Our marine biology group handles soft live specimens in a sea water tank with a small robot arm, and motorised grippers bruise them and leak at their shafts.
We want a two-fingered underwater gripper, driven by shape memory alloy instead of a motor.

1. Carry 0.1 kg on each finger, anywhere along it, from straight to closed.
2. Press with at least 1.5 N at the tip of a straight finger for as long as needed, and with 8 N at the pads of closed fingers for a second or two.
3. Open to at least 200 mm across the tips; close to within 15 mm.
4. Close fully in 2.5 s or less. Run one open-and-close cycle every 10 s all day.
5. Gripping pads must be soft.
6. Work in sea water at 5 to 25 °C, 3 m deep. Electrical joints to IP68. No current may pass into the water.
7. Run from our isolated 5 V cabinet supply, with no more than 196 W of drive power at the fingers and 40 A a conductor. The tank cable ends in a sealed 13W6 D-sub: six 40 A contacts, seven signal contacts, 4-40 locking screws 63.5 mm apart. Give a 5 V analogue position signal for each finger.
8. If power fails, the fingers must stay about where they are, not spring open.
9. Fit the arm's ISO 9409-1-31.5-4-M5 flange. The gripper must come off and go on by hand, one way round only.
10. Closed, fit within 160 x 100 mm and stand no more than 90 mm from the flange. Weigh no more than 400 g without cable.
11. Our workshop must be able to replace a worn finger and keep the rest.
12. We need 20 a year, at a build cost of EUR 1,500 each or less, with no more than EUR 4,000 of tooling in all.

The designer's answer:

**What the fingers must do**

The span and the closing gap call for long fingers that fold over the base. I take three bending zones, 39, 23 and 18 mm apart to the pad, so the pad is 80 mm from the knuckle and the very tip 93 mm. The zones bend 72, 75 and 62 degrees.

Load cases for one finger:

- Straight, 0.1 kg at the very tip: 0.98 N x 93 mm = 0.09 N m, plus 0.02 N m for the finger's own weight. That is 0.11 N m at the knuckle.
- Closed, 8 N at the pad: the longest lever is 33 mm, to the middle joint, so 0.26 N m for a moment.

**How the alloy bends the finger**

| Option | Result at the brief's limits |
|---|---|
| Alloy wires as tendons | 4% of 85 mm is 3.4 mm of pull. Over 209 degrees (3.65 rad) that leaves a lever of 0.9 mm, which soft rubber can't hold |
| One bending plate and a return spring | The spring must bend the cold plate (0.10 N m) and the rubber (about 0.06). Of the hot plate's 0.25 N m, 0.09 is left when closed. A power cut opens the finger |
| Two opposed bending plates (chosen) | The hot plate bends the cold one: 0.15 N m left, and a cold finger stays put |

Each finger gets two U-shaped nickel titanium plates, 85 x 6 x 1 mm, with 1.8 mm legs. The flexor is trained curled. The extensor is trained 10 degrees past straight at each bend, so it still pulls when the finger is straight.

The two legs have a plastic modulus of 2 x 1.8 x 1² / 4 = 0.9 mm³. I take 280 MPa of recovery stress at 90 °C, 500 MPa at 120 °C, and 110 MPa to bend the cold plate. The net moment is then 170 x 0.9 = 0.153 N m held and 390 x 0.9 = 0.351 N m at peak.

Thickness is boxed in from both sides. At 0.8 mm the modulus is 0.58 mm³ and the straight tip gets 1.1 N, which is too little. At 1 mm the tightest bend, 12.5 mm in radius at full curl, already strains the surface 0.5 / 12.5 = 4% from flat.

**Heat in, heat out**

A plate of 0.08 ohm at 35 A drops 2.8 V and takes 98 W. I reckon 100 J for the metal and 100 J for the water round it, so a stroke takes 200 / 98 = 2.0 s.

Plates cast straight into rubber would cool slowly. They also couldn't slide, and the extensor must: 3.6 mm of spacing x 3.65 rad is 13 mm, and its wider arc at the knuckle makes that nearly 14. So each plate runs in a flooded tube with a 7 x 2.1 mm bore, open at root and tip. The plate's corners clear the bore by 0.3 mm.

**Live metal in sea water**

The legs stand 2.4 mm apart with up to 2.8 V between them, enough to split salt water and pit the metal. Each plate is therefore coated with 10 µm of parylene AF-4, which bears the 120 °C peak. It sees only 2.8 V / 10 µm = 0.28 V/µm, and is thin enough for the water to go on cooling the plate. Terminals are crimped on first, so the coat runs unbroken over the crimps and ends inside the cast root block.

**Eight plate ends, six contacts**

Four plates have eight ends. The cabinet must heat only one plate of a finger at a time; the two can then share a return, which carries 35 A. Six 3 mm leads are enough.

A finger's blade terminals straddle the edge of a 1.6 mm board, which is the plate spacing less a plate and two blades: 3.6 - 1 - 2 x 0.5. Four leads turn round the board's front edge into a duct in the lower block; the two flexor leads start in the duct. All end at the rear connector.

A Hall sensor and a magnet on the flexor's tube at the middle joint give the position signal. The sensor reads along the finger, where the heating current makes no field.

**A soft body that still folds**

At the middle and end joints the rubber is grooved down to a 9.6 x 9.2 mm core, with ribs between the grooves. I estimate under 0.06 N m to straighten such a fold. The finger is cast curled, so up to that curl its rubber helps the grip, and it resists mainly the opening.

The folds are poured first. They fix tubes, sensor and magnet in place, and their headed ends key into the three phalanges poured over them. At the knuckle a separate rubber boot ties the finger to its root block, with the plates free in the water beside its web.

**A base that opens**

Casting the fingers into one solid base would be simple, but a worn finger would scrap everything. Instead, two acetal blocks clamp the root blocks and the board with four M3 screws. The peak moment presses a root block against its pocket with 6 x 351 / (18 x 7²) = 2.4 MPa, and lifts the upper block with about 351 / 4.7 = 75 N, shared by two screws.

There is no dry room to seal. Soft potting covers every joint and blade, and water fills the rest. Sponge packings close the end recesses; at the rear corners, where the duct opens into them, they keep the resin in.

An adapter plate stays on the arm. A central M6 stud and a hand knob draw the gripper onto it, and two pins, both toward the front, allow one orientation.

**Materials and processes at 20 a year**

The tooling limit rules out injection moulds for 40 fingers a year. Rubber and epoxy are poured, and the blocks are milled from stock.

| Piece | Material | Process and what it asks |
|---|---|---|
| Phalanges, folds | polyurethane rubber, Shore A 20 | poured in two-part moulds; keyed laps |
| Root boot | polyurethane rubber, Shore A 50 | poured; ears for keying |
| Root block | bakelite-class thermoset, a filled epoxy | cast round the crimps; 1 degree draft |
| Upper and lower block | acetal | milled; 2 mm pocket corners |
| Terminal board | FR4, heavy copper | etched and drilled |
| Adapter plate | aluminium 6061-T6 | laser-cut blank, milled, hard-anodised 25 µm and sealed, as bare metal would pit in sea water beside the stainless stud; recess and pin holes milled 0.025 mm wide for the coat; stud and pins pressed in afterwards, wet with epoxy, to seal the coat where they break it |
| Knob | PA6 | turned, flutes milled |
| Packings | closed-cell EPDM foam | laser cut, one shape for all eight places |
| Lead guard | PETG | printed, pegs heat staked |

Bought: plates cut, trained, crimped and coated; polyurethane-coated glass sleeving; sensors, magnets, connectors, terminals and stainless fasteners.

**Assembly and finger changes**

1. Build each finger on its tubes, slide the cold plates in bridge first, and cast the root block. Then work the finger in brine with its blades dry: each plate must show 10 megohm at 50 V.
2. Solder both fingers to the board and plug in their sensors. Lay the long leads in the duct and lower the board over them.
3. Behind the block, solder the long leads and the signal lead to the connector, then push it home. Three 6 mm holes in the board let an iron reach the two outer cups, and tweezers the signal plug.
4. Loop up the long leads and solder them, close the base, and pour the potting through the front ports with the base standing on its connector.

To change a finger: undo the knob and four screws, lift the upper block and pick out the soft resin. The flexor's blades and the sensor's plug lie under the board, so the board must come up too: unsolder the four long leads on top and the two outer cups through the access holes, pull the signal plug, undo the jack posts, draw the connector back off the flexor leads, and lift the board with its fingers. Then unplug the sensor and unsolder four blades.

**Check against the brief**

| Need | Verdict |
|---|---|
| 1. 0.1 kg a finger | As a hook it takes 0.11 of 0.153 N m by calculation. Held by friction alone at closed pads, it needs a coefficient of 0.21. Both to be tested |
| 2. Force | 0.153 / 0.093 = 1.6 N at the very tip, under water, where the finger weighs little; 0.351 / 0.033 = 10.6 N at the closed pad. Both rest on assumed alloy stresses; to be tested |
| 3. Opening | By geometry about 267 mm open and 9 mm at full curl; whether the hot flexor reaches full curl is to be tested |
| 4. Speed | 2.0 s calculated; the 10 s cycle is to be tested. Running all day is missed: by handbook figures the plates wear out before a day's 8,640 strokes (see the first weak spot) |
| 5. Soft pads | Met: over 5 mm of rubber above the tube at the fingertip pad |
| 6. Sea water, IP68, no leakage | To be tested; IP68 is meant for the potted joints, board and connector |
| 7. Supply and signals | Met if the cabinet holds each heated plate to 35 A at 2.8 V: 2 x 98 = 196 W, through the 13W6. Each finger has its own 5 V Hall sensor; the range of its signal is to be tested |
| 8. Power cut | To be tested. By calculation the position holds: 0.11 N m of load and 0.06 of rubber against 0.198 from two cold plates. The squeeze fades |
| 9. Mounting | Met: four 5.5 mm holes on a 31.5 mm circle, a 40 mm recess and a 5 mm pin hole suit the flange. One hand knob frees the gripper, and two pins, both 20.5 mm forward of the stud, let it on one way round |
| 10. Size and mass | Met on size: 138 x 81 mm, 75 mm high. Mass estimated at 330 g |
| 11. Finger change | To be tested: the board has to come up out of the soft resin, its leads be soldered again and the base potted afresh |
| 12. Cost | Not costed; poured rubber, stock-milled blocks and the single packing shape serve it. Parts and labour must still be added up against EUR 1,500, and moulds and dies against EUR 4,000 |

Weak spots, of which the first and the last two stay open and I accept the others:

- The plates are wear parts: 4% strain from flat, and about 4.6% for the extensor from its trained shape. At such strain handbooks give nickel titanium only hundreds to a few thousand strokes; a cycle every 10 s round the clock makes 8,640 a day, so by these figures a set won't last one day. The coat's life at full stroke and in sandy water is unproven. Before release the plates must be reworked for less strain and life-tested in their coat; the model still has the 1 mm plates with the 4% strain. Thinner plates are weaker or, if made wider to match, slower, so I must first ask the buyer which can give way: the 2.5 s, the 0.1 kg load and the grip, or the number of cycles a day.
- A firm grip needs continued heating.
- Only the middle joint is measured; the other two are inferred.
- At a peak grip the boot carries 10.6 N on 11 mm², about 1 MPa. With a modulus near 2.5 MPa it may stretch by some 40%, so its 1.1 mm cheeks must be made thicker or of stiffer rubber, and it needs a test.
- The 120 °C of a peak grip is above the boiling point of water at 3 m, about 107 °C. Boiling in the tubes may limit the peak force and push hot water out at the tips, beside the specimens. I must test both before release; if the water boils, the plates must be kept below its boiling point and the 8 N checked again.

design.py (build123d, millimetres) builds the pieces and their assembly, and ends with product, the parts list, where each made piece names the folder of its shop programs. Its other words: bodies: what moves as one, the first standing still; joins: how the copies of a body hold; joints: a tree, each at 0 in the pose drawn; cables: drawn only; order: each copy with the way it comes from, and how far; show: about six seconds of the product at work; set: formed after fitting; flexes: a piece that bends as the hinge; in_place: wound, tied or threaded where it sits; yearly: how many are made in a year; spec: the ratings, loads, sizes and flows of such a product; drives: what moves each axis; tools: tool points with their payload. Part 1 of 2:

FILE: design.py
import math
from functools import cache

from build123d import *


# Each finger is a soft rubber body round two U-shaped NiTi plates in flooded tubes. Current heats one plate, which
# goes back to its trained shape and bends the cool one with it: the flexor curls the finger, the extensor opens it.
# The plates bend along three arcs; each arc is drawn as a hinge, and each plate and tube as one length a link

# ---- Finger skeleton. A finger's origin is its knuckle axis; x points to the middle of the base, z up.
KNUCKLE_X = 40.5
SEGMENTS = (39.02, 23.03, 17.95)  # knuckle to middle joint, to end joint, to the pad
FLEXION = (62, 70, 50)  # how far each zone is curled as drawn
FULL_FLEXION = (72, 75, 62)  # what the hot flexor recovers; the hot extensor gives 0
OVERBEND = 10  # the extensor is trained so far past straight at each bend, so it still pulls when the finger is straight
PLATE_LENGTH, PLATE_T, PLATE_ROOT = 85, 1, 5
PLATE_W, LEG_W, BRIDGE = 6, 1.8, 4  # 2 g a plate
PLATE_AMPS, PLATE_OHMS = 35, 0.08  # while a plate is heated
PLATE_WATTS = PLATE_AMPS ** 2 * PLATE_OHMS
PLATE_COAT_UM = 10  # of clear parylene, which keeps the heating current out of the water; thin, so that the water still cools the plate
METAL_JOULES, WATER_JOULES = 100, 100  # a stroke takes the plate through its change, and warms the water in its tube
PEAK_HEAT = 120  # deg C at the end of a pulse against a rigid object; the plate's change ends at 71, and it holds a grip at 90
HOLD_STRESS, PEAK_STRESS, COLD_STRESS = 280, 500, 110  # MPa with which it recovers at 90 and at 120 C, and at which the cold plate gives way
PLATE_SPACING = 3.6  # flexor to extensor
BEND_RADII = (15, 17.5, 20)  # of the flexor; at full curl neither plate is strained over 4 %
TUBE_BORE_W, TUBE_BORE_H, TUBE_WALL = 7, 2.1, 0.3  # gauge 4 sleeving, held oval by a mandrel while the rubber is cast
CORE_W, CORE_H, CORE_R, CORE_BACK = 9.6, 9.2, 2.5, -3.3  # the rubber round the tubes in a fold; its back lies so far behind the flexor
MIDDLE_CORE, END_CORE = ((0, 24), (1, 11.5)), ((1, 13.5), (2, 11))  # link and distance along it at which each fold ends inside a phalanx
CORE_HEAD = (13, 6, 1.5)  # across, high, long: it keys that end into the phalanx
TUBE_MOUTH, ROOT_FACE = 4, 5.5  # from the knuckle, along the first link
TUBE_END = 27.5  # from the end joint
# The sensor stands on edge and faces the magnet's pole. It reads along the finger, where the plates' current makes no field.
SENSOR, SENSOR_TURN = (1.5, 4, 3), -7  # along, across, high; its place on the middle bend, in the first rib
MAGNET, MAGNET_TURN = (4, 2, 2), 11  # in the second rib
SENSOR_SINK = 0.15  # both are bedded in glue on the flexor's tube
SENSOR_LEAD_D, LEAD_OFF = 1, -2.3  # the lead runs behind the flexor's tube

# ---- Finger skin. Stations are (back x, back z, palm x, palm z, half width)
FIRST_PHALANX = [(-16.5, 7.9, 6.3, 17.8, 12.4), (-20.8, 15.7, 1.7, 24.6, 12.7), (-25.4, 23.4, -4.9, 31.9, 12.2)]
FIRST_PHALANX_FOOT = [(-21, 12), (-14.8, 12), (-8.7, 13.7), (-3.7, 16.2), (1.3, 19.6), (6, 23.4)]
MIDDLE_PHALANX = [(-23.7, 48.7, -7.6, 35.1, 11.2), (-20, 51.8, -4.8, 36.5, 11.6), (-16.3, 54.5, -2.3, 38.6, 11.6), (-13.3, 56.4, -0.6, 40.8, 11.3), (-10.6, 56, 0.6, 43.1, 10.6)]
END_PHALANX = [(0.8, 60.9, 4, 41.8, 10.6), (8, 60.4, 10, 40.4, 11), (15, 59.6, 16, 40.5, 10.9), (20.5, 59, 21, 41.9, 9.9), (24.3, 58.4, 24.5, 44.2, 8.1), (26.7, 56.9, 27, 47.5, 5.6), (28.1, 54.2, 28.3, 51, 2)]
ROOT_NECK = [(-9.6, 0.6, 7.5, 9.6, 9.6), (-12.4, 6.6, 4.6, 17, 9.6), (-14.6, 11.2, 0.9, 20.2, 9.6), (-16.7, 15.6, -2.5, 23.6, 9.6)]
# A fold's grooves go down to its core, but for a narrow ridge along the back; straightening it takes under 0.06 N m, which two cold plates hold.
MIDDLE_RIDGE = [(-20.8, 22.1, -9, 26.4, 3), (-22.2, 28.3, -11, 31, 3), (-22.7, 35.4, -11.5, 34.6, 3), (-21.2, 42.6, -10.5, 37.9, 3), (-17.8, 47.9, -7.5, 41.3, 3)]
END_RIDGE = [(-12.5, 53.1, -4.5, 44.2, 2.5), (-6.3, 57.8, -0.3, 46.7, 2.5), (-0.5, 59.8, 2.4, 47, 2.5), (4.5, 59.4, 5.7, 46.6, 2.5)]
SLIT = 0.8  # between a rib and a phalanx on the palm side
# Ribs are (edge toward the root, edge toward the tip, half width), each edge from the back to the palm.
ROOT_RIBS = [
    ([(-10.9, -1.2), (-3, 2.6), (3.8, 7), (7.4, 12.1), (8.6, 16.2)], [(-13.6, 4.6), (-6.8, 7.8), (-0.4, 10.6), (3.4, 16.2), (7.6, 18.2)], 12.6),
    ([(-15.4, 7.1), (-9.8, 8.2), (-3.6, 11.4), (1.8, 15.3), (6.7, 18.2)], [(-16.2, 8.9), (-11.3, 11.4), (-5, 13.9), (0.6, 17.5), (5.8, 19.6)], 12.4)]
MIDDLE_RIBS = [
    ([(-28.2, 30.6), (-22.6, 29.7), (-16.5, 30.1), (-11, 30.4), (-5.8, 30.8)], [(-28.2, 32.1), (-22.6, 33.6), (-16.5, 33.8), (-12, 34.1), (-8.4, 34.1)], 11.9),
    ([(-28.3, 39.1), (-23.2, 37), (-17.5, 36.4), (-12.8, 35.9), (-8.8, 35.1)], [(-28.3, 40.9), (-22.6, 41.5), (-17, 40.8), (-12, 39.6), (-7.8, 37.2)], 11.6)]
END_RIBS = [
    ([(-9.1, 58.8), (-7.4, 54.9), (-4.9, 51.4), (-2.2, 47.4), (-0.4, 44)], [(-7.7, 59.6), (-4.7, 56.1), (-2.4, 52.2), (-0.4, 47.8), (0.8, 44.2)], 10.6),
    ([(-4.2, 60.6), (-3.1, 56.5), (-1.2, 52.5), (0.6, 48), (1.8, 43.6)], [(-2.6, 61), (-0.4, 57), (1.1, 52.9), (2.4, 48.2), (3.9, 43.7)], 10.5)]
# The raised mould seam is (x, z, half width), from the root to the tip.
SEAM = [(-2.6, 2.4, 13.2), (-5.7, 8, 13.2), (-8.7, 13.6, 13.2), (-11.5, 19.9, 13.2), (-14.2, 26.1, 12.9), (-16.4, 31.4, 12.5), (-16.9, 36.9, 12.3), (-15.8, 41.4, 12.2),
        (-12.6, 45.9, 12.2), (-8.7, 50.6, 11.8), (-4.3, 53.9, 11.3), (1.5, 55.6, 11.4), (8, 55.5, 11.8), (15, 55.2, 11.7), (20.5, 54.9, 10.7), (24.6, 54.6, 8.8), (27.1, 54.1, 5.8), (28.4, 53.6, 2.4)]
SEAM_W = 1.1
OVAL = 2.3  # how full a section is: 2 would be an ellipse

# ---- Finger root. The boot ties the rubber to the root block; the plates run free beside its web, in the water.
BOOT_W, BOOT_WALL, BOOT_WEB, BOOT_EAR = 11.4, 1.1, 0.8, 1.5
BOOT_BACK, BOOT_H = -0.5, 5  # it follows the flexor's bend
BOOT_TAIL, BOOT_END, WEB_TURN = 15.5, 14, 36  # its ends in the root block and along the first link, and how far round the bend its web goes
CRIMP_WALL, CRIMP_L, BLADE_L = 0.5, 4.5, 10  # a leg's blade terminal, as crimped
ROOT_COVER = 1.3  # of epoxy before a terminal's mouth
ROOT_BLOCK_W, ROOT_BLOCK_END, ROOT_BLOCK_UNDER, ROOT_BLOCK_OVER, ROOT_BLOCK_DRAFT = 18, 18.5, 3.5, 6.8, 1
ROOT_LEAD_Z = -2  # where the sensor lead is cast through the root block

# ---- Base. The floor is the underside of the adapter plate; the front is -y.
BASE_L, BLOCK_T, BASE_FOOT = 72, 13, 2
BASE_W = 68
BOARD_T = PLATE_SPACING - PLATE_T - 2 * CRIMP_WALL  # the blades of a finger's terminals straddle the board
BOARD_Z = BASE_FOOT + BLOCK_T
UPPER_Z = BOARD_Z + BOARD_T
BASE_TOP, KNUCKLE_Z = UPPER_Z + BLOCK_T, BOARD_Z - CRIMP_WALL - PLATE_T / 2
EDGE_BREAK = 0.3
RECESS_L, RECESS_DEPTH = 11, 1.5
PACKING_T, PACKING_PLAY = 2.4, 0.3  # closed-cell EPDM sponge, squeezed by three eighths
ROOT_PLAY, MOUTH_W = 0.1, 12.2  # of the root block in its pocket; the channel for boot and blades
FINGER_NOTCH = (7, 28)  # depth and width of the upper block's room for the root ribs at full curl
SCREW_X, SCREW_D, SCREW_CLEAR, SCREW_L = 22.5, 3, 3.4, 22
SCREW_Y, SCREW_CORE, TAP_ROOM = 15, 2.5, 1.5  # outside the fingers' width, so a straight driver reaches them
SCREW_WASHER = (3.2, 7, 0.5)  # bore, outside, thickness; 15 MPa on the acetal at 0.25 N m
DOWEL_X, DOWEL_Y, DOWEL_D, DOWEL_L, DOWEL_Z = 29.5, 18.5, 3, 16, 6.5
DOWEL_FIT, DOWEL_PLAY, DOWEL_CLEAR, DOWEL_HOLE_DEPTH = 0.03, 0.1, 3.2, 5  # grooved half tight in the lower block, plain half loose in the upper
STUD_D, STUD_CLEAR, STUD_L = 6, 6.6, 35  # self-clinching, its head flush with the floor of the flange's recess
STUD_BOSS, STUD_FUNNEL, STUD_PASS = 16, 12, 7.6  # the boss carries the knob's pull and leads the stud in; the board's hole
ADAPTER_L = 62
ADAPTER_W, ADAPTER_T, ADAPTER_R, ADAPTER_PLAY = 50, 6.35, 4, 0.6
FLANGE_PCD, FLANGE_HOLE, FLANGE_SINK, FLANGE_PIN = 31.5, 5.5, 11.2, 5  # ISO 9409-1-31.5-4-M5
FLANGE_RIM, FLANGE_RECESS = 40, 2  # an H7 recess centres on that flange's h8 rim
LOCATOR_X, LOCATOR_Y, LOCATOR_L, LOCATOR_OUT, LOCATOR_HOLE_DEPTH = 24, -20.5, 8, 3, 3.5  # two pins, both at the front: the gripper goes on one way only
WALL, FLOOR = 3, 1.5  # in front of the duct, and under it
DUCT_Z = ADAPTER_T + FLOOR
DUCT = [(19.5, WALL - BASE_W / 2), (19.5, 16.4), (26.8, 23.7), (26.8, BASE_W / 2 + 8)]  # its right half; the connector closes it at the rear
CORNER_R = 2  # of every milled pocket
LINTEL_W, LINTEL_DROP = 18.6, 1.5
LOOP_SLOT = 11  # in the front wall, for the green leads' loops
UPPER_ROOM = [(14, WALL - BASE_W / 2), (14, -14), (19.5, -8.5), (19.5, 12.5), (11, 12.5), (11, -3), (6, -8)]  # its right half, over terminals and blades
UPPER_ROOM_H = KNUCKLE_Z + ROOT_BLOCK_OVER - UPPER_Z
ARCH_W, ARCH_H, PORT_X, PORT_W, PORT_RAMP = 16, 2, 9.8, 6.4, 2.5  # where the leads come out at the front
BOARD_R = 1
BOARD_NOTCH = (27, 18.5)  # width and depth, for the front leads' loops
POTTING_LEVEL = -17  # poured through the front ports, with the base standing on its connector, up to this y
POTTING_END = KNUCKLE_X - ROOT_BLOCK_END + 2 * ROOT_PLAY  # it runs up to each root block's drafted face, so no blade is wet

# ---- Knob and lead guard
KNOB_D, KNOB_TOP_D, KNOB_H, KNOB_SKIRT, KNOB_ROUND = 38, 27, 10, 4, 5
FLUTES, FLUTE_R, FLUTE_DEPTH = 6, 25, 2.7
DRAIN_DEPTH = 1.5
WASHER, WAVE_WASHER, WASHER_ROOM = (6.4, 18, 1.6), (6.4, 12, 0.5), (19, 2)  # bore, outside, thickness; the room's width and depth
INSERT_D, INSERT_KNURL, INSERT_L, INSERT_SEAT, INSERT_HOLE = 8.05, 8.5, 6, 8, 8.8  # the insert's body and knurl, its length; its seat's width and depth
GUARD_W, GUARD_Z, GUARD_H = 23, 5.7, 5.8
GUARD_T, GUARD_PEG_X, GUARD_PEG_Z = 1.2, 8.8, 10
GUARD_PEG_D, GUARD_HOLE, GUARD_HEAD = 2.2, 2.5, (3.8, 0.6)  # its pegs are staked inside the duct with a hot iron

# ---- Leads and connectors
LEAD_D = 3  # 2.5 mm2 thin-wall wire, ISO 6722
TERMINAL = (3.8, 5, 3.6)  # width, length, height
RETURN_TERMINAL, EXTENSOR_TERMINAL = (10.5, -14), (2.4, -14)  # their mouths, on top of the board
FLEXOR_TERMINAL = (16, 11.5)  # under the board
TAIL_D, TAIL_HOLE = 2, 2.2  # each terminal's tail is soldered through the board and dressed flush
TAILS = [(side * x, y - math.copysign(TERMINAL[1] / 2, y)) for side in (-1, 1) for x, y in (RETURN_TERMINAL, EXTENSOR_TERMINAL, FLEXOR_TERMINAL)]
RUN_Z, RETURN_RUN, EXTENSOR_RUN = 9.4, -5.1, 17.9  # height and x at which the front leads come back into the duct
LOOP_OUT, LOOP_STAGGER = 5, 4.3  # the left green loop begins so far before its terminal, and the right one passes in front of it
ZH_PITCH, ZH_SIDE, ZH_DEPTH, ZH_H = 1.5, 2.25, 6, 3.7  # JST ZH side-entry sockets
HALL_SOCKET, SIGNAL_SOCKET = (10, 13.5), (0, 24)  # their mouths, under the board
SIGNAL_LEAD_D = 1.8
DSUB_FRAME, DSUB_SHELL = (69.3, 6, 12.5), (55.4, 6, 8.4)  # D-sub shell size C, 13W6
DSUB_SCREWS, DSUB_Z, DSUB_SCREW_L = 63.5, 10.5, 12
POWER_PINS, POWER_PIN_D, CUP_D, CUP_L = (10.3, 17.15, 24), 3.6, 4.5, 7  # return, extensor and flexor, to each side
SIGNAL_PITCH, SIGNAL_ROWS, SIGNAL_PIN_D, SIGNAL_CUP_L = 2.77, 2.84, 1, 3
POST_AF, POST_H, POST_THREAD = 5, 5.8, 2.8  # jack posts with a 4-40 thread for the plug's locking screws
ACCESS_D, ACCESS_Y = 6, 28.5  # holes in the board, through which an iron reaches the flexors' cups and tweezers the signal plug
ACCESS_X = BASE_L / 2 - RECESS_L - PACKING_PLAY - ACCESS_D / 2  # the outer two stay clear of the packings
ACCESS_HOLES = [(x, ACCESS_Y) for x in (-ACCESS_X, SIGNAL_SOCKET[0], ACCESS_X)]

SIDES = (-1, 1)
ON_FLOOR = (Align.CENTER, Align.CENTER, Align.MIN)
HANGING = (Align.CENTER, Align.CENTER, Align.MAX)


def point(x, z):
    return Vector(x, 0, z)


def heading(angle):
    return point(math.cos(math.radians(angle)), math.sin(math.radians(angle)))


def palmward(angle):
    return heading(angle - 90)


HEADINGS = [180 - sum(FLEXION[:k]) for k in range(4)]  # root and the three links
AXES = [sum((heading(a) * s for a, s in zip(HEADINGS[1:k + 1], SEGMENTS)), Vector()) for k in range(3)]
PAD = AXES[2] + heading(HEADINGS[3]) * SEGMENTS[2]


def across(at, angle):
    """The plane square to a link at a point of it: x runs across the finger, y to its palm."""
    return Plane(at, x_dir=(0, -1, 0), z_dir=heading(angle))


def on_link(link, along, off=0):
    return AXES[link] + heading(HEADINGS[link + 1]) * along + palmward(HEADINGS[link + 1]) * off


def mitre(k, off):
    return AXES[k] + palmward(HEADINGS[k] - FLEXION[k] / 2) * (off / math.cos(math.radians(FLEXION[k] / 2)))


def course(off, start, end):
    """Corners and radii of the line that runs off to the palm side of the flexor, from the first link to the last."""
    return [on_link(0, start, off), mitre(1, off), mitre(2, off), on_link(2, end, off)], [r - off for r in BEND_RADII[1:]]


def bent_line(corners, radii):
    """Straights and arcs through the corners; every bend turns toward the palm."""
    edges, last = [], corners[0]
    for before, corner, after, radius in zip(corners, corners[1:], corners[2:], radii):
        way_in, way_out = (corner - before).normalized(), (after - corner).normalized()
        tangent = radius * math.tan(math.radians(way_in.get_angle(way_out) / 2))
        edges += [Edge.make_line(last, corner - way_in * tangent), Edge.make_tangent_arc(corner - way_in * tangent, way_in, last := corner + way_out * tangent)]
    return Wire([*edges, Edge.make_line(last, corners[-1])])


def root_end(off):
    return mitre(0, off) + point(BEND_RADII[0] * math.tan(math.radians(FLEXION[0] / 2)) + PLATE_ROOT, 0)


def channel(off, end):
    """The line from a plate's root, round all three bends, to a place on the last link."""
    corners, radii = course(off, 0, end)
    return bent_line([root_end(off), mitre(0, off), *corners[1:]], [BEND_RADII[0], *radii])


def plate_line(off):
    """A plate's middle line. The extensor runs inside the curl, so its tip slides further out in its tube."""
    return channel(off, SEGMENTS[2] + PLATE_LENGTH - channel(off, SEGMENTS[2]).length)


def prism(corners, half=20):
    """A side outline, drawn right through the finger."""
    face = Face(Wire.make_polygon([c - Vector(0, half, 0) for c in corners]))
    return Solid.extrude(face, (0, 2 * half, 0))


def share(link):
    """What moves with the base (0) or with a link (1 to 3): the room between the middles of two bends."""
    cuts = [(point(ROOT_BLOCK_END, -9), point(ROOT_BLOCK_END, 12))]
    cuts += [(AXES[k] - (way := palmward(HEADINGS[k] - FLEXION[k] / 2)) * 9, AXES[k] + way * 11) for k in range(3)]
    cuts += [(on_link(2, 35, -9), on_link(2, 35, 11))]
    (a, b), (c, d) = cuts[link:link + 2]
    return prism([a, b, d, c])


@cache
def whole_plate(off):
    line = plate_line(off)
    slot = Wire([*line.edges()[:-1], Edge.make_line(line.edges()[-1] @ 0, line @ 1 - (line % 1) * BRIDGE)])
    with BuildPart() as plate:
        with BuildSketch(across(line @ 0, HEADINGS[0])):
            Rectangle(PLATE_W, PLATE_T)
        sweep(path=line)
        with BuildSketch(across(line @ 0, HEADINGS[0])):
            Rectangle(PLATE_W - 2 * LEG_W, 2 * PLATE_T)
        sweep(path=slot, mode=Mode.SUBTRACT)
    return plate.part


@cache
def tube_room(off, wall=TUBE_WALL):
    line = channel(off, TUBE_END)
    with BuildPart() as room:
        with BuildSketch(across(line @ 0, HEADINGS[0])):
            SlotOverall(TUBE_BORE_W + 2 * wall, TUBE_BORE_H + 2 * wall)
        sweep(path=line)
        split(bisect_by=across(on_link(0, TUBE_MOUTH), HEADINGS[1]))
    return room.part


@cache
def core_room(start, end):
    """A fold's core between two places, each (link, distance along it), with a head at each end."""
    line = bent_line(*course(CORE_BACK + CORE_H / 2, ROOT_FACE, TUBE_END))
    ends = [line.param_at_point(line.closest_points(on_link(*place, CORE_BACK + CORE_H / 2))[0]) for place in (start, end)]
    with BuildPart() as room:
        with BuildSketch(Plane(line @ ends[0], x_dir=(0, -1, 0), z_dir=line % ends[0])):
            RectangleRounded(CORE_W, CORE_H, CORE_R)
        sweep(path=line.trim(*ends))
        for at, way in zip(ends, (1, -1)):
            with BuildSketch(Plane(line @ at, x_dir=(0, -1, 0), z_dir=line % at)):
                RectangleRounded(*CORE_HEAD[:2], CORNER_R)
            extrude(amount=way * CORE_HEAD[2])
    return room.part


def seat(turn, lift=0):
    """A place on the back of the flexor's tube, so many degrees past the middle joint: x runs along the finger, z outward."""
    angle = HEADINGS[1] - FLEXION[1] / 2 - turn
    centre = mitre(1, BEND_RADII[1])
    return Plane(centre - palmward(angle) * (BEND_RADII[1] + TUBE_BORE_H / 2 + TUBE_WALL + lift), x_dir=heading(angle), z_dir=-palmward(angle))


def oval(a, b, half, widest):
    """A closed section from a to b in the side view, and half wide to the front and to the rear."""
    points = []
    for k in range(16):
        c, s = math.cos(k * math.pi / 8), math.sin(k * math.pi / 8)
        reach = (abs(c) ** OVAL + abs(s) ** OVAL) ** (-1 / OVAL)
        points.append(a + (b - a) * (widest + reach * s * (1 - widest if s > 0 else widest)) + Vector(0, half * reach * c, 0))
    return Face(Wire([Edge.make_spline(points, periodic=True, parameters=list(range(17)))]))


def flesh(stations, widest=0.47):
    """Evenly spaced sections on two smooth rails, one along the back and one along the palm."""
    back, palm = [Edge.make_spline([Vector(s[k], s[4], s[k + 1]) for s in stations]) for k in (0, 2)]
    count = 2 * len(stations) - 1
    pairs = [(back @ (k / (count - 1)), palm @ (k / (count - 1))) for k in range(count)]
    return [oval(point(a.X, a.Z), point(b.X, b.Z), (a.Y + b.Y) / 2, widest) for a, b in pairs]


def blade(a, b, half):
    """A flat section from a to b in the side view, which thins to a round rim at the front and the rear."""
    rim, way = min((b - a).length, 0.7 * half), Vector(0, 1, 0)
    flat = way * (half - rim)
    edges = [Edge.make_line(a - flat, a + flat), Edge.make_bezier(a + flat, a + flat + way * (rim * 4 / 3), b + flat + way * (rim * 4 / 3), b + flat),
             Edge.make_line(b + flat, b - flat), Edge.make_bezier(b - flat, b - flat - way * (rim * 4 / 3), a - flat - way * (rim * 4 / 3), a - flat)]
    return Face(Wire(edges))


def rib(root_edge, tip_edge, half):
    """Sections of the ring of rubber between two grooves, which is oval in plan."""
    edges = [Edge.make_spline([point(*p) for p in edge]) for edge in (root_edge, tip_edge)]
    steps = [(1 - math.cos(math.radians(angle))) / 2 for angle in range(10, 171, 16)]
    return [blade(edges[0] @ t, edges[1] @ t, half * (1 - abs(2 * t - 1) ** OVAL) ** (1 / OVAL)) for t in steps]


def seam(first, last):
    """Sections of the mould seam, a thin web that stands out at both sides and bridges the grooves."""
    sections = []
    for k in range(first, last + 1):
        (x, z, half), before, after = SEAM[k], SEAM[max(k - 1, 0)], SEAM[min(k + 1, len(SEAM) - 1)]
        with BuildSketch(across(point(x, z), math.degrees(math.atan2(after[1] - before[1], after[0] - before[0]))), mode=Mode.PRIVATE) as web:
            SlotOverall(2 * half, SEAM_W)
        sections.append(web.sketch.face())
    return sections


def between(before, after, gap=0):
    """The room between the end faces of two phalanges, a gap short of each."""
    (a, b), (c, d) = [(point(*s[:2]), point(*s[2:4])) for s in (before, after)]
    first, last = [(palm - back).normalized().cross(Vector(0, 1, 0)) * gap for back, palm in ((a, b), (c, d))]
    return prism([a + (a - b) * 0.5 + first, b + (b - a) * 0.03 + first, d + (d - c) * 0.03 - last, c + (c - d) * 0.5 - last])


def tubes():
    return [tube_room(off) for off in (0, PLATE_SPACING)]


def make_plate_length(off, link):
    with BuildPart() as length:
        add(whole_plate(off))
        add(share(link), mode=Mode.INTERSECT)
    return length.part


def make_tube_length(off, link):
    with BuildPart() as length:
        add(tube_room(off))
        add(tube_room(off, 0), mode=Mode.SUBTRACT)
        add(share(link), mode=Mode.INTERSECT)
    return length.part


@cache
def make_hall_sensor():
    corners, radii = course(LEAD_OFF, ROOT_FACE, 0)
    straight, bend = bent_line(corners[:3], radii[:1]).edges()[:2]
    line = Wire([straight, bend.trim(0, 0.5 + SENSOR_TURN / FLEXION[1])])
    with BuildPart() as sensor:
        with BuildSketch(across(line @ 0, HEADINGS[1])):  # three-core lead
            Circle(SENSOR_LEAD_D / 2)
        sweep(path=line)
        with Locations(seat(SENSOR_TURN, -SENSOR_SINK)):
            Box(*SENSOR, align=ON_FLOOR)
        add(tube_room(0), mode=Mode.SUBTRACT)
    return sensor.part


@cache
def make_magnet():
    with BuildPart() as magnet:
        with Locations(seat(MAGNET_TURN, -SENSOR_SINK)):
            Box(*MAGNET, align=ON_FLOOR)
        add(tube_room(0), mode=Mode.SUBTRACT)
    return magnet.part


def boot_line():
    return bent_line([point(BOOT_TAIL, 0), AXES[0], on_link(0, BOOT_END)], BEND_RADII[:1])


@cache
def make_root_boot():
    """Two cheeks beside the plates, with an ear at each end, and a web that keeps flexor and extensor apart."""
    line = boot_line()
    ends, cheek = (across(line @ 0, HEADINGS[0]), across(line @ 1, HEADINGS[1])), (Align.CENTER, Align.MIN)
    web = line.edges()[1].trim(0, WEB_TURN / FLEXION[0])
    with BuildPart() as boot:
        for side in SIDES:
            with BuildSketch(ends[0]):
                with Locations((side * (BOOT_W - BOOT_WALL) / 2, BOOT_BACK)):
                    Rectangle(BOOT_WALL, BOOT_H, align=cheek)
            sweep(path=line)
        for end, way in zip(ends, (1, -1)):
            with BuildSketch(end):
                with Locations(*[(side * (BOOT_W + BOOT_EAR) / 2, BOOT_BACK) for side in SIDES]):
                    Rectangle(BOOT_EAR, BOOT_H, align=cheek)
            extrude(amount=way * BOOT_EAR)
        with BuildSketch(across(web @ 0, HEADINGS[0])):
            with Locations((0, PLATE_SPACING / 2)):
                Rectangle(BOOT_W - BOOT_WALL, BOOT_WEB)
        sweep(path=web)
    return boot.part


@cache
def make_first_skin():
    inside = [core_room(*MIDDLE_CORE), *tubes(), make_hall_sensor(), make_root_boot()]
    (a, b), foot = (point(*FIRST_PHALANX[-1][:2]), point(*FIRST_PHALANX[-1][2:4])), FIRST_PHALANX_FOOT
    with BuildPart() as skin:
        loft(flesh(FIRST_PHALANX))
        with BuildSketch(Plane.XZ):  # wall of the last root groove
            with BuildLine():
                Spline(*foot)
                Polyline(foot[-1], (15, 15), (0, 0), (-21, 0), foot[0])
            make_face()
        extrude(amount=20, both=True, mode=Mode.SUBTRACT)
        loft(flesh(ROOT_NECK))
        for edges in ROOT_RIBS:
            loft(rib(*edges))
        add(Solid.make_loft([s.outer_wire() for s in seam(0, 5)]) & prism([a, b, point(10, 0), point(-20, -10)]))
        split(bisect_by=across(on_link(0, ROOT_FACE), HEADINGS[1]))
        add(inside, mode=Mode.SUBTRACT)
    return skin.part


def fold(core, ridge, ribs, seam_run, before, after):
    """One pour right through a bend: the joints with the phalanges are laps, inside them."""
    inside, web, middle = [*tubes(), make_hall_sensor(), make_magnet()], seam(*seam_run), core_room(*core)
    with BuildPart() as part:
        for edges in ribs:
            loft(rib(*edges))
        add(between(before, after, SLIT), mode=Mode.INTERSECT)
        loft(flesh(ridge))
        loft(web)
        add(between(before, after), mode=Mode.INTERSECT)
        add(middle)
        add(inside, mode=Mode.SUBTRACT)
    return part.part


@cache
def make_middle_fold():
    return fold(MIDDLE_CORE, MIDDLE_RIDGE, MIDDLE_RIBS, (4, 8), FIRST_PHALANX[-1], MIDDLE_PHALANX[0])


@cache
def make_end_fold():
    return fold(END_CORE, END_RIDGE, END_RIBS, (9, 12), MIDDLE_PHALANX[-1], END_PHALANX[0])


@cache
def make_middle_skin():
    inside = [core_room(*MIDDLE_CORE), core_room(*END_CORE), *tubes()]
    web = seam(7, 10)
    with BuildPart() as skin:
        loft(web)
        add(between(MIDDLE_PHALANX[0], MIDDLE_PHALANX[-1]), mode=Mode.INTERSECT)
        loft(flesh(MIDDLE_PHALANX))
        add(inside, mode=Mode.SUBTRACT)
    return skin.part


def water_ports():
    with BuildPart() as ports:
        with BuildSketch(across(on_link(2, TUBE_END), HEADINGS[3])):
            with Locations((0, 0), (0, PLATE_SPACING)):
                SlotOverall(TUBE_BORE_W, TUBE_BORE_H)
        extrude(amount=6)
    return ports.part.solids()


@cache
def make_end_skin():
    inside = [core_room(*END_CORE), *tubes(), *water_ports()]
    web = seam(10, len(SEAM) - 1)
    with BuildPart() as skin:
        loft(web)
        add(between(END_PHALANX[0], (35, 60, 35, 40)), mode=Mode.INTERSECT)
        loft(flesh(END_PHALANX, 0.38))
        add(inside, mode=Mode.SUBTRACT)
    return skin.part


def root_face(off):
    """The x at which a plate leaves the root block and begins to bend."""
    return root_end(off).X - PLATE_ROOT


LEG_Y = (PLATE_W - LEG_W) / 2
# The flexor's blades lie under the board and the extensor's, turned over, on top of it.
ROOT_TERMINALS = [Pos(root_face(off) + ROOT_COVER, side * LEG_Y, off) * Rot(turn, 0, 0) for off, turn in ((0, 0), (PLATE_SPACING, 180)) for side in SIDES]


@cache
def make_root_terminal():
    """Its origin is the middle of its mouth; the blade runs on from the barrel's upper wall."""
    width, along = LEG_W + 2 * CRIMP_WALL, (Align.MIN, Align.CENTER, Align.CENTER)
    with BuildPart() as terminal:
        Box(CRIMP_L, width, PLATE_T + 2 * CRIMP_WALL, align=along)
        Box(PLATE_ROOT - ROOT_COVER, LEG_W, PLATE_T, align=along, mode=Mode.SUBTRACT)
        with Locations((CRIMP_L, 0, (PLATE_T + CRIMP_WALL) / 2)):
            Box(BLADE_L, width, CRIMP_WALL, align=along)
    return terminal.part


def root_lead():
    """The length of the sensor lead that is cast into the root block."""
    return Solid.make_cylinder(SENSOR_LEAD_D / 2, ROOT_BLOCK_END, Plane((0, 0, ROOT_LEAD_Z), z_dir=(1, 0, 0)))


@cache
def make_root_block():
    """It seals the four crimps, keys the finger in its pocket, and takes the knuckle's moment into both blocks of the base."""
    inside = [*(place * make_root_terminal() for place in ROOT_TERMINALS), *(make_plate_length(off, 0) for off in (0, PLATE_SPACING)), make_root_boot(), root_lead()]
    with BuildPart() as block:
        for off, face in ((0, -ROOT_BLOCK_UNDER), (PLATE_SPACING, ROOT_BLOCK_OVER)):
            with BuildSketch(Plane.XY.offset(PLATE_SPACING / 2)):
                with Locations((ROOT_BLOCK_END, 0)):
                    RectangleRounded(ROOT_BLOCK_END - root_face(off), ROOT_BLOCK_W, CORNER_R, align=(Align.MAX, Align.CENTER))
            extrude(amount=face - PLATE_SPACING / 2, taper=ROOT_BLOCK_DRAFT)
        add(inside, mode=Mode.SUBTRACT)
    return block.part


def both_sides(half):
    return [*half, *[(-x, y) for x, y in reversed(half)]]


SCREWS = [(sx * SCREW_X, sy * SCREW_Y) for sx in SIDES for sy in SIDES]
DOWELS = [(sx * DOWEL_X, sy * DOWEL_Y) for sx in SIDES for sy in SIDES]
LOCATORS = [(side * LOCATOR_X, LOCATOR_Y) for side in SIDES]
FRONT = Plane((0, -BASE_W / 2, 0), x_dir=(1, 0, 0), z_dir=(0, -1, 0))
REAR = Plane((0, BASE_W / 2, 0), x_dir=(-1, 0, 0), z_dir=(0, 1, 0))
GUARD_MID = GUARD_Z + GUARD_H / 2
SEAT_H = ADAPTER_T - BASE_FOOT
DSUB_THREAD = DSUB_SCREW_L - DSUB_FRAME[1] + 2
POCKET_IN, POCKET_OUT, POCKET_W = KNUCKLE_X - ROOT_BLOCK_END - ROOT_PLAY, KNUCKLE_X - root_face(0) + ROOT_PLAY, ROOT_BLOCK_W + 2 * ROOT_PLAY
POCKET_DEPTH = BOARD_Z - KNUCKLE_Z + ROOT_BLOCK_UNDER


def led_in(d, depth=None):
    """Sizes of a hole with a lead-in chamfer."""
    return {"radius": d / 2, "counter_sink_radius": d / 2 + EDGE_BREAK, "depth": depth, "counter_sink_angle": 90}


def block_outline():
    return Wire.make_rect(BASE_L, BASE_W)


def room_outline(half):
    with BuildSketch(mode=Mode.PRIVATE) as room:
        Polygon(*both_sides(half), align=None)
        fillet(room.vertices(), CORNER_R)
    return room.sketch


def root_pockets():
    with BuildSketch(mode=Mode.PRIVATE) as pockets:
        with GridLocations(POCKET_IN + POCKET_OUT, 0, 2, 1):
            RectangleRounded(POCKET_OUT - POCKET_IN, POCKET_W, CORNER_R)
    return pockets.sketch


def root_channels():
    """From the rooms over and under the board, through the root pockets, out to the fingers."""
    with BuildSketch(mode=Mode.PRIVATE) as channels:
        with GridLocations(BASE_L / 2 + DUCT[0][0], 0, 2, 1):
            Rectangle(BASE_L / 2 - DUCT[0][0], MOUTH_W)
    return channels.sketch


def finger_notches():
    with BuildSketch(mode=Mode.PRIVATE) as notches:
        with GridLocations(BASE_L, 0, 2, 1):
            RectangleRounded(2 * FINGER_NOTCH[0], FINGER_NOTCH[1], CORNER_R)
    return notches.sketch


@cache
def make_lower_block():
    duct, pockets, channels = room_outline(DUCT), root_pockets(), root_channels()
    with BuildPart() as block:
        Box(BASE_L, BASE_W, BLOCK_T, align=ON_FLOOR)
        chamfer(block.edges().group_by(Axis.Z)[0], EDGE_BREAK)
        with BuildSketch():  # seat of the adapter plate
            RectangleRounded(ADAPTER_L + ADAPTER_PLAY, ADAPTER_W + ADAPTER_PLAY, ADAPTER_R)
        extrude(amount=SEAT_H, mode=Mode.SUBTRACT)
        chamfer(block.faces().sort_by(Axis.Z)[0].inner_wires()[0].edges(), EDGE_BREAK)
        with BuildSketch(Plane.XY.offset(BLOCK_T)):  # duct for the leads, round the stud's boss, and the slot in its front wall
            add(duct)
            Circle(STUD_BOSS / 2, mode=Mode.SUBTRACT)
            with Locations((0, WALL - BASE_W / 2)):
                Rectangle(LOOP_SLOT, 2 * WALL)
        extrude(amount=DUCT_Z - BOARD_Z, mode=Mode.SUBTRACT)
        with BuildSketch(Plane.XY.offset(BLOCK_T)):
            add([pockets, channels])
        extrude(amount=-POCKET_DEPTH, mode=Mode.SUBTRACT)
        with Locations(*[(side * (BASE_L - RECESS_L) / 2, 0, BLOCK_T) for side in SIDES]):
            Box(RECESS_L, BASE_W, RECESS_DEPTH, align=HANGING, mode=Mode.SUBTRACT)
        with Locations((0, WALL - BASE_W / 2, BLOCK_T)):
            Box(LINTEL_W, 2 * WALL, LINTEL_DROP, align=HANGING, mode=Mode.SUBTRACT)
        with Locations(*[(x, y, BLOCK_T) for x, y in SCREWS]):
            CounterSinkHole(**led_in(SCREW_D))
        with Locations(*[(x, y, BLOCK_T - RECESS_DEPTH) for x, y in DOWELS]):
            CounterSinkHole(**led_in(DOWEL_D - DOWEL_FIT))
        with Locations(Pos(0, 0, SEAT_H) * Rot(180, 0, 0)):
            CounterSinkHole(STUD_CLEAR / 2, STUD_FUNNEL / 2, counter_sink_angle=90)
        with Locations(*[Pos(x, y, SEAT_H) * Rot(180, 0, 0) for x, y in LOCATORS]):
            CounterSinkHole(**led_in(DOWEL_D + DOWEL_PLAY, LOCATOR_HOLE_DEPTH))
        with Locations(FRONT):
            with Locations(*[(side * GUARD_PEG_X, GUARD_PEG_Z - BASE_FOOT) for side in SIDES]):
                Hole(GUARD_HOLE / 2, WALL + 1)
        with Locations(REAR):
            with Locations(*[(side * DSUB_SCREWS / 2, DSUB_Z - BASE_FOOT) for side in SIDES]):
                CounterSinkHole(**led_in(SCREW_D, DSUB_THREAD))
                Hole(SCREW_CORE / 2, DSUB_THREAD + TAP_ROOM)
    return block.part


@cache
def make_upper_block():
    room, pockets, channels, notches = room_outline(UPPER_ROOM), root_pockets(), root_channels(), finger_notches()
    with BuildPart() as block:
        Box(BASE_L, BASE_W, BLOCK_T, align=ON_FLOOR)
        extrude(notches, amount=BLOCK_T, mode=Mode.SUBTRACT)
        chamfer(block.edges().group_by(Axis.Z)[-1], EDGE_BREAK)
        with Locations(*[(side * (BASE_L - RECESS_L) / 2, 0) for side in SIDES]):
            Box(RECESS_L, BASE_W, RECESS_DEPTH, align=ON_FLOOR, mode=Mode.SUBTRACT)
        with BuildSketch():  # room for the upper leads and blades, with a port to the front for each green lead
            add([room, pockets, channels])
            with Locations(*[(side * PORT_X, WALL - BASE_W / 2) for side in SIDES]):
                Rectangle(PORT_W, 2 * WALL + 2 * CORNER_R)
        extrude(amount=UPPER_ROOM_H, mode=Mode.SUBTRACT)
        with Locations((0, WALL - BASE_W / 2)):
            Box(ARCH_W, 2 * WALL, ARCH_H, align=ON_FLOOR, mode=Mode.SUBTRACT)
        with BuildSketch(FRONT):  # the slanted outer flank of each port
            with GridLocations(2 * PORT_X + PORT_W, 0, 2, 1):
                Polygon((-PORT_RAMP, 0), (PORT_RAMP, 0), (0, PORT_RAMP), align=None)
        extrude(amount=-WALL, mode=Mode.SUBTRACT)
        with Locations(*[(side * (PORT_X + PORT_W / 2), WALL - BASE_W / 2) for side in SIDES]):
            Cone(PORT_RAMP, 0, PORT_RAMP, align=ON_FLOOR, mode=Mode.SUBTRACT)
        with Locations(*[(x, y, BLOCK_T) for x, y in SCREWS]):
            CounterSinkHole(**led_in(SCREW_CLEAR))
        with Locations(Rot(180, 0, 0)):
            CounterSinkHole(STUD_CLEAR / 2, STUD_PASS / 2, counter_sink_angle=90)
        with Locations(*[Pos(x, y, RECESS_DEPTH) * Rot(180, 0, 0) for x, y in DOWELS]):
            CounterSinkHole(**led_in(DOWEL_D + DOWEL_PLAY, DOWEL_HOLE_DEPTH))
    return block.part


@cache
def make_terminal_board():
    with BuildPart() as board:
        with BuildSketch() as outline:
            Rectangle(BASE_L, BASE_W)
            with Locations((0, -BASE_W / 2)):
                Rectangle(BOARD_NOTCH[0], 2 * BOARD_NOTCH[1], mode=Mode.SUBTRACT)
            with GridLocations(BASE_L, 0, 2, 1):
                Rectangle(BASE_L - 2 * POCKET_IN, POCKET_W, mode=Mode.SUBTRACT)
            fillet(outline.vertices(), BOARD_R)
            Circle(STUD_PASS / 2, mode=Mode.SUBTRACT)
            with Locations(*SCREWS):
                Circle(SCREW_CLEAR / 2, mode=Mode.SUBTRACT)
            with Locations(*DOWELS):
                Circle(DOWEL_CLEAR / 2, mode=Mode.SUBTRACT)
            with Locations(*TAILS):
                Circle(TAIL_HOLE / 2, mode=Mode.SUBTRACT)
            with Locations(*ACCESS_HOLES):
                Circle(ACCESS_D / 2, mode=Mode.SUBTRACT)
        extrude(amount=BOARD_T)
    return board.part


@cache
def make_packing():
    """It fills a recess beside the root block, over or under the board. Its origin is its dowel."""
    with BuildPart() as packing:
        with BuildSketch():
            with Locations(((BASE_L - RECESS_L) / 2 - DOWEL_X, (BASE_W + POCKET_W) / 4 - DOWEL_Y)):
                Rectangle(RECESS_L - PACKING_PLAY, (BASE_W - POCKET_W) / 2 - PACKING_PLAY)
            Circle(DOWEL_CLEAR / 2, mode=Mode.SUBTRACT)
        extrude(amount=PACKING_T)
    return packing.part


FLANGE_HOLES = [(FLANGE_PCD / 2 * math.cos(math.radians(a)), FLANGE_PCD / 2 * math.sin(math.radians(a))) for a in range(45, 360, 90)]


def make_adapter_plate():
    with BuildPart() as plate:
        with BuildSketch():
            RectangleRounded(ADAPTER_L, ADAPTER_W, ADAPTER_R)
        extrude(amount=ADAPTER_T)
        Cylinder(FLANGE_RIM / 2, FLANGE_RECESS, align=ON_FLOOR, mode=Mode.SUBTRACT)
        chamfer(plate.faces().sort_by(Axis.Z)[0].inner_wires()[0].edges(), EDGE_BREAK)
        with Locations(*[(x, y, ADAPTER_T) for x, y in FLANGE_HOLES]):
            CounterSinkHole(FLANGE_HOLE / 2, FLANGE_SINK / 2, counter_sink_angle=90)
        with Locations(Pos(FLANGE_PCD / 2, 0, FLANGE_RECESS) * Rot(180, 0, 0)):
            CounterSinkHole(**led_in(FLANGE_PIN))
        with Locations(*[Pos(x, y) * Rot(180, 0, 0) for x, y in LOCATORS]):
            CounterSinkHole(**led_in(DOWEL_D - DOWEL_FIT))
        Hole(STUD_D / 2)
    return plate.part


def knob_profile():
    """Half of the knob's section; its washers stand 0.1 proud of its rim."""
    with BuildSketch(mode=Mode.PRIVATE) as profile:
        Polygon((WASHER_ROOM[0] / 2, 0), (KNOB_D / 2, 0), (KNOB_D / 2, KNOB_SKIRT), (KNOB_TOP_D / 2, KNOB_H), (0, KNOB_H), (0, INSERT_HOLE),
                (INSERT_SEAT / 2, INSERT_HOLE), (INSERT_SEAT / 2, WASHER_ROOM[1]), (WASHER_ROOM[0] / 2, WASHER_ROOM[1]), align=None)
        fillet(profile.vertices().group_by(Axis.X)[-1].sort_by(Axis.Y)[-1], KNOB_ROUND)
    return profile.sketch


def make_knob():
    profile = Plane.XZ * knob_profile()
    with BuildPart() as knob:
        revolve(profile, Axis.Z)
        with PolarLocations(KNOB_D / 2 - FLUTE_DEPTH + FLUTE_R, FLUTES, start_angle=90):
            Cylinder(FLUTE_R, KNOB_H, align=ON_FLOOR, mode=Mode.SUBTRACT)
        with BuildSketch(Plane.XZ):  # drain groove from the washers' room
            Polygon((-DRAIN_DEPTH, 0), (DRAIN_DEPTH, 0), (0, DRAIN_DEPTH), align=None)
        extrude(amount=KNOB_D / 2, both=True, mode=Mode.SUBTRACT)
    return knob.part


def make_lead_guard(staked=True):
    """The flat olive cover over the slot in which the green leads turn back into the duct. It lies on z = 0, its pegs pointing down."""
    head_d, head_h = GUARD_HEAD if staked else (GUARD_PEG_D, GUARD_HEAD[1] * (GUARD_HEAD[0] / GUARD_PEG_D) ** 2)
    with BuildPart() as guard:
        Box(GUARD_W, GUARD_H, GUARD_T, align=ON_FLOOR)
        chamfer(guard.edges().group_by(Axis.Z)[-1], EDGE_BREAK)
        with Locations(*[(side * GUARD_PEG_X, GUARD_PEG_Z - GUARD_MID) for side in SIDES]):
            Cylinder(GUARD_PEG_D / 2, WALL, align=HANGING)
            with Locations((0, 0, -WALL)):
                Cylinder(head_d / 2, head_h, align=HANGING)
        chamfer(guard.edges().group_by(Axis.Z)[0], EDGE_BREAK)
    return guard.part


# ---- Bought parts
@cache
def make_lead_terminal():
    width, length, height = TERMINAL
    with BuildPart() as terminal:
        with BuildSketch(Plane.XZ) as section:
            Rectangle(width, height, align=(Align.CENTER, Align.MIN))
            fillet(section.vertices().group_by(Axis.Y)[-1], height / 2)
        extrude(amount=-length)
        with Locations(Plane.XZ):
            with Locations((0, height / 2)):
                Hole(LEAD_D / 2, length - 1)
        with Locations((0, length / 2)):
            Cylinder(TAIL_D / 2, BOARD_T, align=HANGING)
    return terminal.part


@cache
def make_zh_socket(poles):
    """With its keyed plug in it. Its origin is the foot of its mouth, which looks along -y."""
    width = (poles - 1) * ZH_PITCH + 2 * ZH_SIDE
    with BuildPart() as socket:
        Box(width, ZH_DEPTH, ZH_H, align=(Align.CENTER, Align.MIN, Align.MIN))
        with Locations((0, 0, ZH_H / 2)):
            Box(width - ZH_PITCH, ZH_PITCH, ZH_H - 1, align=(Align.CENTER, Align.MAX, Align.CENTER))
    return socket.part


@cache
def make_power_connector():
    """Its origin is the middle of the face that lies on the block; the mouth looks along +z."""
    power, pin_l = [(side * x, 0) for side in SIDES for x in POWER_PINS], DSUB_FRAME[1] + DSUB_SHELL[1] - 1
    signal = [((k - 3) * SIGNAL_PITCH / 2, (-1) ** k * SIGNAL_ROWS / 2) for k in range(7)]
    with BuildPart() as connector:
        with BuildSketch():
            RectangleRounded(DSUB_FRAME[0], DSUB_FRAME[2], 1)
            with GridLocations(DSUB_SCREWS, 0, 2, 1):
                Circle(3.1 / 2, mode=Mode.SUBTRACT)
        extrude(amount=DSUB_FRAME[1])
        for wall, mode in ((0.5, Mode.ADD), (0, Mode.SUBTRACT)):
            with BuildSketch(Plane.XY.offset(DSUB_FRAME[1])) as shell:
                Trapezoid(DSUB_SHELL[0] + 2.2 * wall, DSUB_SHELL[2] + 2 * wall, 80, rotation=180)
                fillet(shell.vertices(), 2.6 + wall)
            extrude(amount=DSUB_SHELL[1], mode=mode)
        for spots, pin_d, cup_d, cup_l in ((power, POWER_PIN_D, CUP_D, CUP_L), (signal, SIGNAL_PIN_D, 1.5 * SIGNAL_PIN_D, SIGNAL_CUP_L)):
            with Locations(*spots):
                Cylinder(pin_d / 2, pin_l, align=ON_FLOOR)
                Cylinder(cup_d / 2, cup_l, align=HANGING)
        with Locations(*[(x, y, -CUP_L) for x, y in power]):
            Cylinder(LEAD_D / 2, CUP_L / 2, align=ON_FLOOR, mode=Mode.SUBTRACT)
    return connector.part

def screw(d, length, head_d, head_h, rim, top_d, key):
    """The head rounds off from a rim of this height to a flat top."""
    with BuildPart() as part:
        with BuildSketch(Plane.XZ):
            with BuildLine():
                Polyline((top_d / 2, head_h), (0, head_h), (0, 0), (head_d / 2, 0), (head_d / 2, rim))
                SagittaArc((top_d / 2, head_h), (head_d / 2, rim), (head_h - rim) / 7)
            make_face()
        revolve(axis=Axis.Z)
        Cylinder(d / 2, length, align=HANGING)
        chamfer(part.edges().group_by(Axis.Z)[0], d / 10)
        with BuildSketch(Plane.XY.offset(head_h)):
            RegularPolygon(key / 2, 6, major_radius=False)
        extrude(amount=-0.6 * head_h, mode=Mode.SUBTRACT)
    return part.part


def make_clamp_screw():
    return screw(SCREW_D, SCREW_L, 5.7, 1.65, 0.35, 2.6, 2)


def make_jack_post():
    with BuildPart() as post:
        with BuildSketch():
            RegularPolygon(POST_AF / 2, 6, major_radius=False, rotation=30)
            Circle(POST_THREAD / 2, mode=Mode.SUBTRACT)
        extrude(amount=POST_H)
        Cylinder(SCREW_D / 2, POST_H / 6, align=ON_FLOOR)
        Cylinder(SCREW_D / 2, DSUB_SCREW_L, align=HANGING)
    return post.part


def pin(d, length):
    with BuildPart() as part:
        Cylinder(d / 2, length, align=ON_FLOOR)
        chamfer(part.edges().filter_by(GeomType.CIRCLE), d / 10)
    return part.part


def make_dowel():
    return pin(DOWEL_D, DOWEL_L)


def make_locating_pin():
    return pin(DOWEL_D, LOCATOR_L)


def make_stud():
    return pin(STUD_D, STUD_L)


def ring(bore, outside, length):
    with BuildPart() as part:
        Cylinder(outside / 2, length, align=ON_FLOOR)
        Hole(bore / 2)
    return part.part


def make_screw_washer():
    return ring(*SCREW_WASHER)


def make_knob_washer():
    return ring(*WASHER)


def make_wave_washer():
    return ring(*WAVE_WASHER)


def make_knob_insert():
    return ring(STUD_D, INSERT_D, INSERT_L)


# ---- Places. Copy 1 of each pair is the left one.
HANDS = [Pos(side * KNUCKLE_X, 0, KNUCKLE_Z) * Rot(0, 0, 90 + 90 * side) for side in SIDES]
KNOB_Z = BASE_TOP + WASHER[2] + WAVE_WASHER[2] - WASHER_ROOM[1]
LEAD_TERMINALS = [*(Pos(side * x, y, UPPER_Z) for side in SIDES for x, y in (RETURN_TERMINAL, EXTENSOR_TERMINAL)),
                  *(Pos(side * FLEXOR_TERMINAL[0], FLEXOR_TERMINAL[1], BOARD_Z) * Rot(180, 0, 0) for side in SIDES)]
HALL_SOCKETS = [Pos(side * HALL_SOCKET[0], HALL_SOCKET[1], BOARD_Z) * Rot(0, 180, 0) for side in SIDES]
SIGNAL_PLACE = Pos(*SIGNAL_SOCKET, BOARD_Z) * Rot(180, 0, 0)
CONNECTOR_PLACE = REAR.location * Pos(0, DSUB_Z)
PACKINGS = [Pos(x, y, z) * Rot(180 * (y < 0), 180 * (x < 0), 0) * Pos(0, 0, -PACKING_T / 2) for z in (BOARD_Z - RECESS_DEPTH / 2, UPPER_Z + RECESS_DEPTH / 2) for x, y in DOWELS]


@cache
def make_potting():
    """Soft resin round every solder joint, blade, pad, socket and cup in the base. The leads and chips that lie in it aren't cut out of it"""
    inside = [Pos(0, 0, BOARD_Z) * make_terminal_board(), CONNECTOR_PLACE * make_power_connector(), SIGNAL_PLACE * make_zh_socket(4),
              *(place * make_zh_socket(3) for place in HALL_SOCKETS), *(place * make_lead_terminal() for place in LEAD_TERMINALS),
              *(hand * place * make_root_terminal() for hand in HANDS for place in ROOT_TERMINALS), *(hand * make_root_block() for hand in HANDS)]
    duct, room = room_outline(DUCT), room_outline(UPPER_ROOM)
    with BuildPart() as resin:
        with BuildSketch(Plane.XY.offset(DUCT_Z)):
            add(duct)
            Circle(STUD_BOSS / 2, mode=Mode.SUBTRACT)
        extrude(amount=BOARD_Z - DUCT_Z)
        with BuildSketch(Plane.XY.offset(UPPER_Z)):
            add(room)
        extrude(amount=UPPER_ROOM_H)
        with Locations((0, -BASE_W / 2, BOARD_Z)):
            Box(BOARD_NOTCH[0], 2 * BOARD_NOTCH[1], BOARD_T, align=ON_FLOOR)
        with Locations(*[(x, y, BOARD_Z) for x, y in ACCESS_HOLES]):
            Cylinder(ACCESS_D / 2, BOARD_T, align=ON_FLOOR)
        with Locations(*[(side * (DUCT[0][0] + POTTING_END) / 2, 0, BOARD_Z - POCKET_DEPTH) for side in SIDES]):
            Box(POTTING_END - DUCT[0][0], MOUTH_W, ROOT_BLOCK_UNDER + ROOT_BLOCK_OVER, align=ON_FLOOR)
        with Locations(*[(side * (BASE_L - RECESS_L) / 2, 0, BOARD_Z) for side in SIDES]):
            Box(RECESS_L, BASE_W, PACKING_T, align=HANGING, mode=Mode.SUBTRACT)
        split(bisect_by=Plane.ZX.offset(POTTING_LEVEL))
        split(bisect_by=REAR, keep=Keep.BOTTOM)
        add(inside, mode=Mode.SUBTRACT)
    return resin.part


if __name__ == "__main__":
    flexor, extensor = [[make_plate_length(off, link) for link in range(4)] for off in (0, PLATE_SPACING)]
    flexor_tube, extensor_tube = [{link: make_tube_length(off, link) for link in (1, 2, 3)} for off in (0, PLATE_SPACING)]
    assembly = Compound(children=[
        Pos(0, 0, BASE_FOOT) * make_lower_block(),  # Lower block-1
        Pos(0, 0, UPPER_Z) * make_upper_block(),  # Upper block-1
        Pos(0, 0, BOARD_Z) * make_terminal_board(),  # Terminal board-1
        *[place * make_packing() for place in PACKINGS],  # Packing
        *[Pos(x, y, DOWEL_Z) * make_dowel() for x, y in DOWELS],  # Dowel
        *[Pos(x, y, BASE_TOP) * make_screw_washer() for x, y in SCREWS],  # Screw washer
        *[Pos(x, y, BASE_TOP + SCREW_WASHER[2]) * make_clamp_screw() for x, y in SCREWS],  # Clamp screw
        Pos(0, 0, 0) * make_adapter_plate(),  # Adapter plate-1
        *[Pos(x, y, ADAPTER_T + LOCATOR_OUT - LOCATOR_L) * make_locating_pin() for x, y in LOCATORS],  # Locating pin
        Pos(0, 0, FLANGE_RECESS) * make_stud(),  # Stud-1
        Pos(0, 0, BASE_TOP) * make_knob_washer(),  # Knob washer-1
        Pos(0, 0, BASE_TOP + WASHER[2]) * make_wave_washer(),  # Wave washer-1
        Pos(0, 0, KNOB_Z) * make_knob(),  # Knob-1
        Pos(0, 0, KNOB_Z + WASHER_ROOM[1]) * make_knob_insert(),  # Knob insert-1
        FRONT.location * Pos(0, GUARD_MID) * make_lead_guard(),  # Lead guard-1
        *[place * make_lead_terminal() for place in LEAD_TERMINALS],  # Lead terminal
        *[place * make_zh_socket(3) for place in HALL_SOCKETS],  # Hall socket
        SIGNAL_PLACE * make_zh_socket(4),  # Signal socket-1
        CONNECTOR_PLACE * make_power_connector(),  # Power connector-1
        *[CONNECTOR_PLACE * Pos(side * DSUB_SCREWS / 2, 0, DSUB_FRAME[1]) * make_jack_post() for side in SIDES],  # Jack post
        Pos(0, 0, 0) * make_potting(),  # Potting-1
        *[hand * make_first_skin() for hand in HANDS],  # First phalanx
        *[hand * make_middle_fold() for hand in HANDS],  # Middle fold
        *[hand * make_middle_skin() for hand in HANDS],  # Middle phalanx
        *[hand * make_end_fold() for hand in HANDS],  # End fold
        *[hand * make_end_skin() for hand in HANDS],  # End phalanx
        *[hand * make_root_boot() for hand in HANDS],  # Root boot
        *[hand * make_root_block() for hand in HANDS],  # Root block
        *[hand * place * make_root_terminal() for hand in HANDS for place in ROOT_TERMINALS],  # Root terminal
        *[hand * make_hall_sensor() for hand in HANDS],  # Hall sensor
        *[hand * make_magnet() for hand in HANDS],  # Bar magnet
        *[hand * flexor[0] for hand in HANDS],  # Flexor root
        *[hand * flexor[1] for hand in HANDS],  # Flexor first
        *[hand * flexor[2] for hand in HANDS],  # Flexor middle
        *[hand * flexor[3] for hand in HANDS],  # Flexor end
        *[hand * extensor[0] for hand in HANDS],  # Extensor root
        *[hand * extensor[1] for hand in HANDS],  # Extensor first
        *[hand * extensor[2] for hand in HANDS],  # Extensor middle
        *[hand * extensor[3] for hand in HANDS],  # Extensor end
        *[hand * flexor_tube[1] for hand in HANDS],  # Flexor tube first
        *[hand * flexor_tube[2] for hand in HANDS],  # Flexor tube middle
        *[hand * flexor_tube[3] for hand in HANDS],  # Flexor tube end
        *[hand * extensor_tube[1] for hand in HANDS],  # Extensor tube first
        *[hand * extensor_tube[2] for hand in HANDS],  # Extensor tube middle
        *[hand * extensor_tube[3] for hand in HANDS],  # Extensor tube end
    ])

# ---- The product
FINGERS = [(1, "left", -1), (2, "right", 1)]
LINKS, ZONES = ("first", "middle", "end"), ("knuckle", "middle joint", "end joint")
PLATES = ("Flexor", "Extensor")
STROKE_SECONDS = (METAL_JOULES + WATER_JOULES) / PLATE_WATTS
# One current gives the same moment in all three zones: the hot plate's two legs, less the cold plate's.
PLATE_MODULUS = 2 * LEG_W * PLATE_T ** 2 / 4
RATED_MOMENT, PEAK_MOMENT = [round((stress - COLD_STRESS) * PLATE_MODULUS / 1000, 3) for stress in (HOLD_STRESS, PEAK_STRESS)]
RUBBER = {"material": "rubber", "finish": "#b9ae80 rubber"}  # two-part polyurethane, Shore A 20, poured cold
FOLDS, PHALANGES = ("Middle fold", "End fold"), [f"{name.title()} phalanx" for name in LINKS]
ACETAL = {"material": "acetal (POM)", "finish": "#bfbd98 plastic"}
STAINLESS = {"material": "stainless steel 316", "finish": "stainless steel"}


def world(side, p):
    return [side * (KNUCKLE_X - p.X), p.Y, KNUCKLE_Z + p.Z]


def way(side, v):
    return [-side * v.X, v.Y, v.Z]


def link_copies(n, link):
    name = LINKS[link]
    extra = (["Hall sensor", "Middle fold"], ["Bar magnet", "End fold"], [])[link]
    return [f"{piece}-{n}" for piece in (PHALANGES[link], *(f"{p} {name}" for p in PLATES), *(f"{p} tube {name}" for p in PLATES), *extra)]


def root_terminals(n):
    """A finger's four terminals, each with the plate whose leg it grips."""
    return [(f"Root terminal-{4 * n - 3 + k}", f"{PLATES[k // 2]} root-{n}") for k in range(4)]
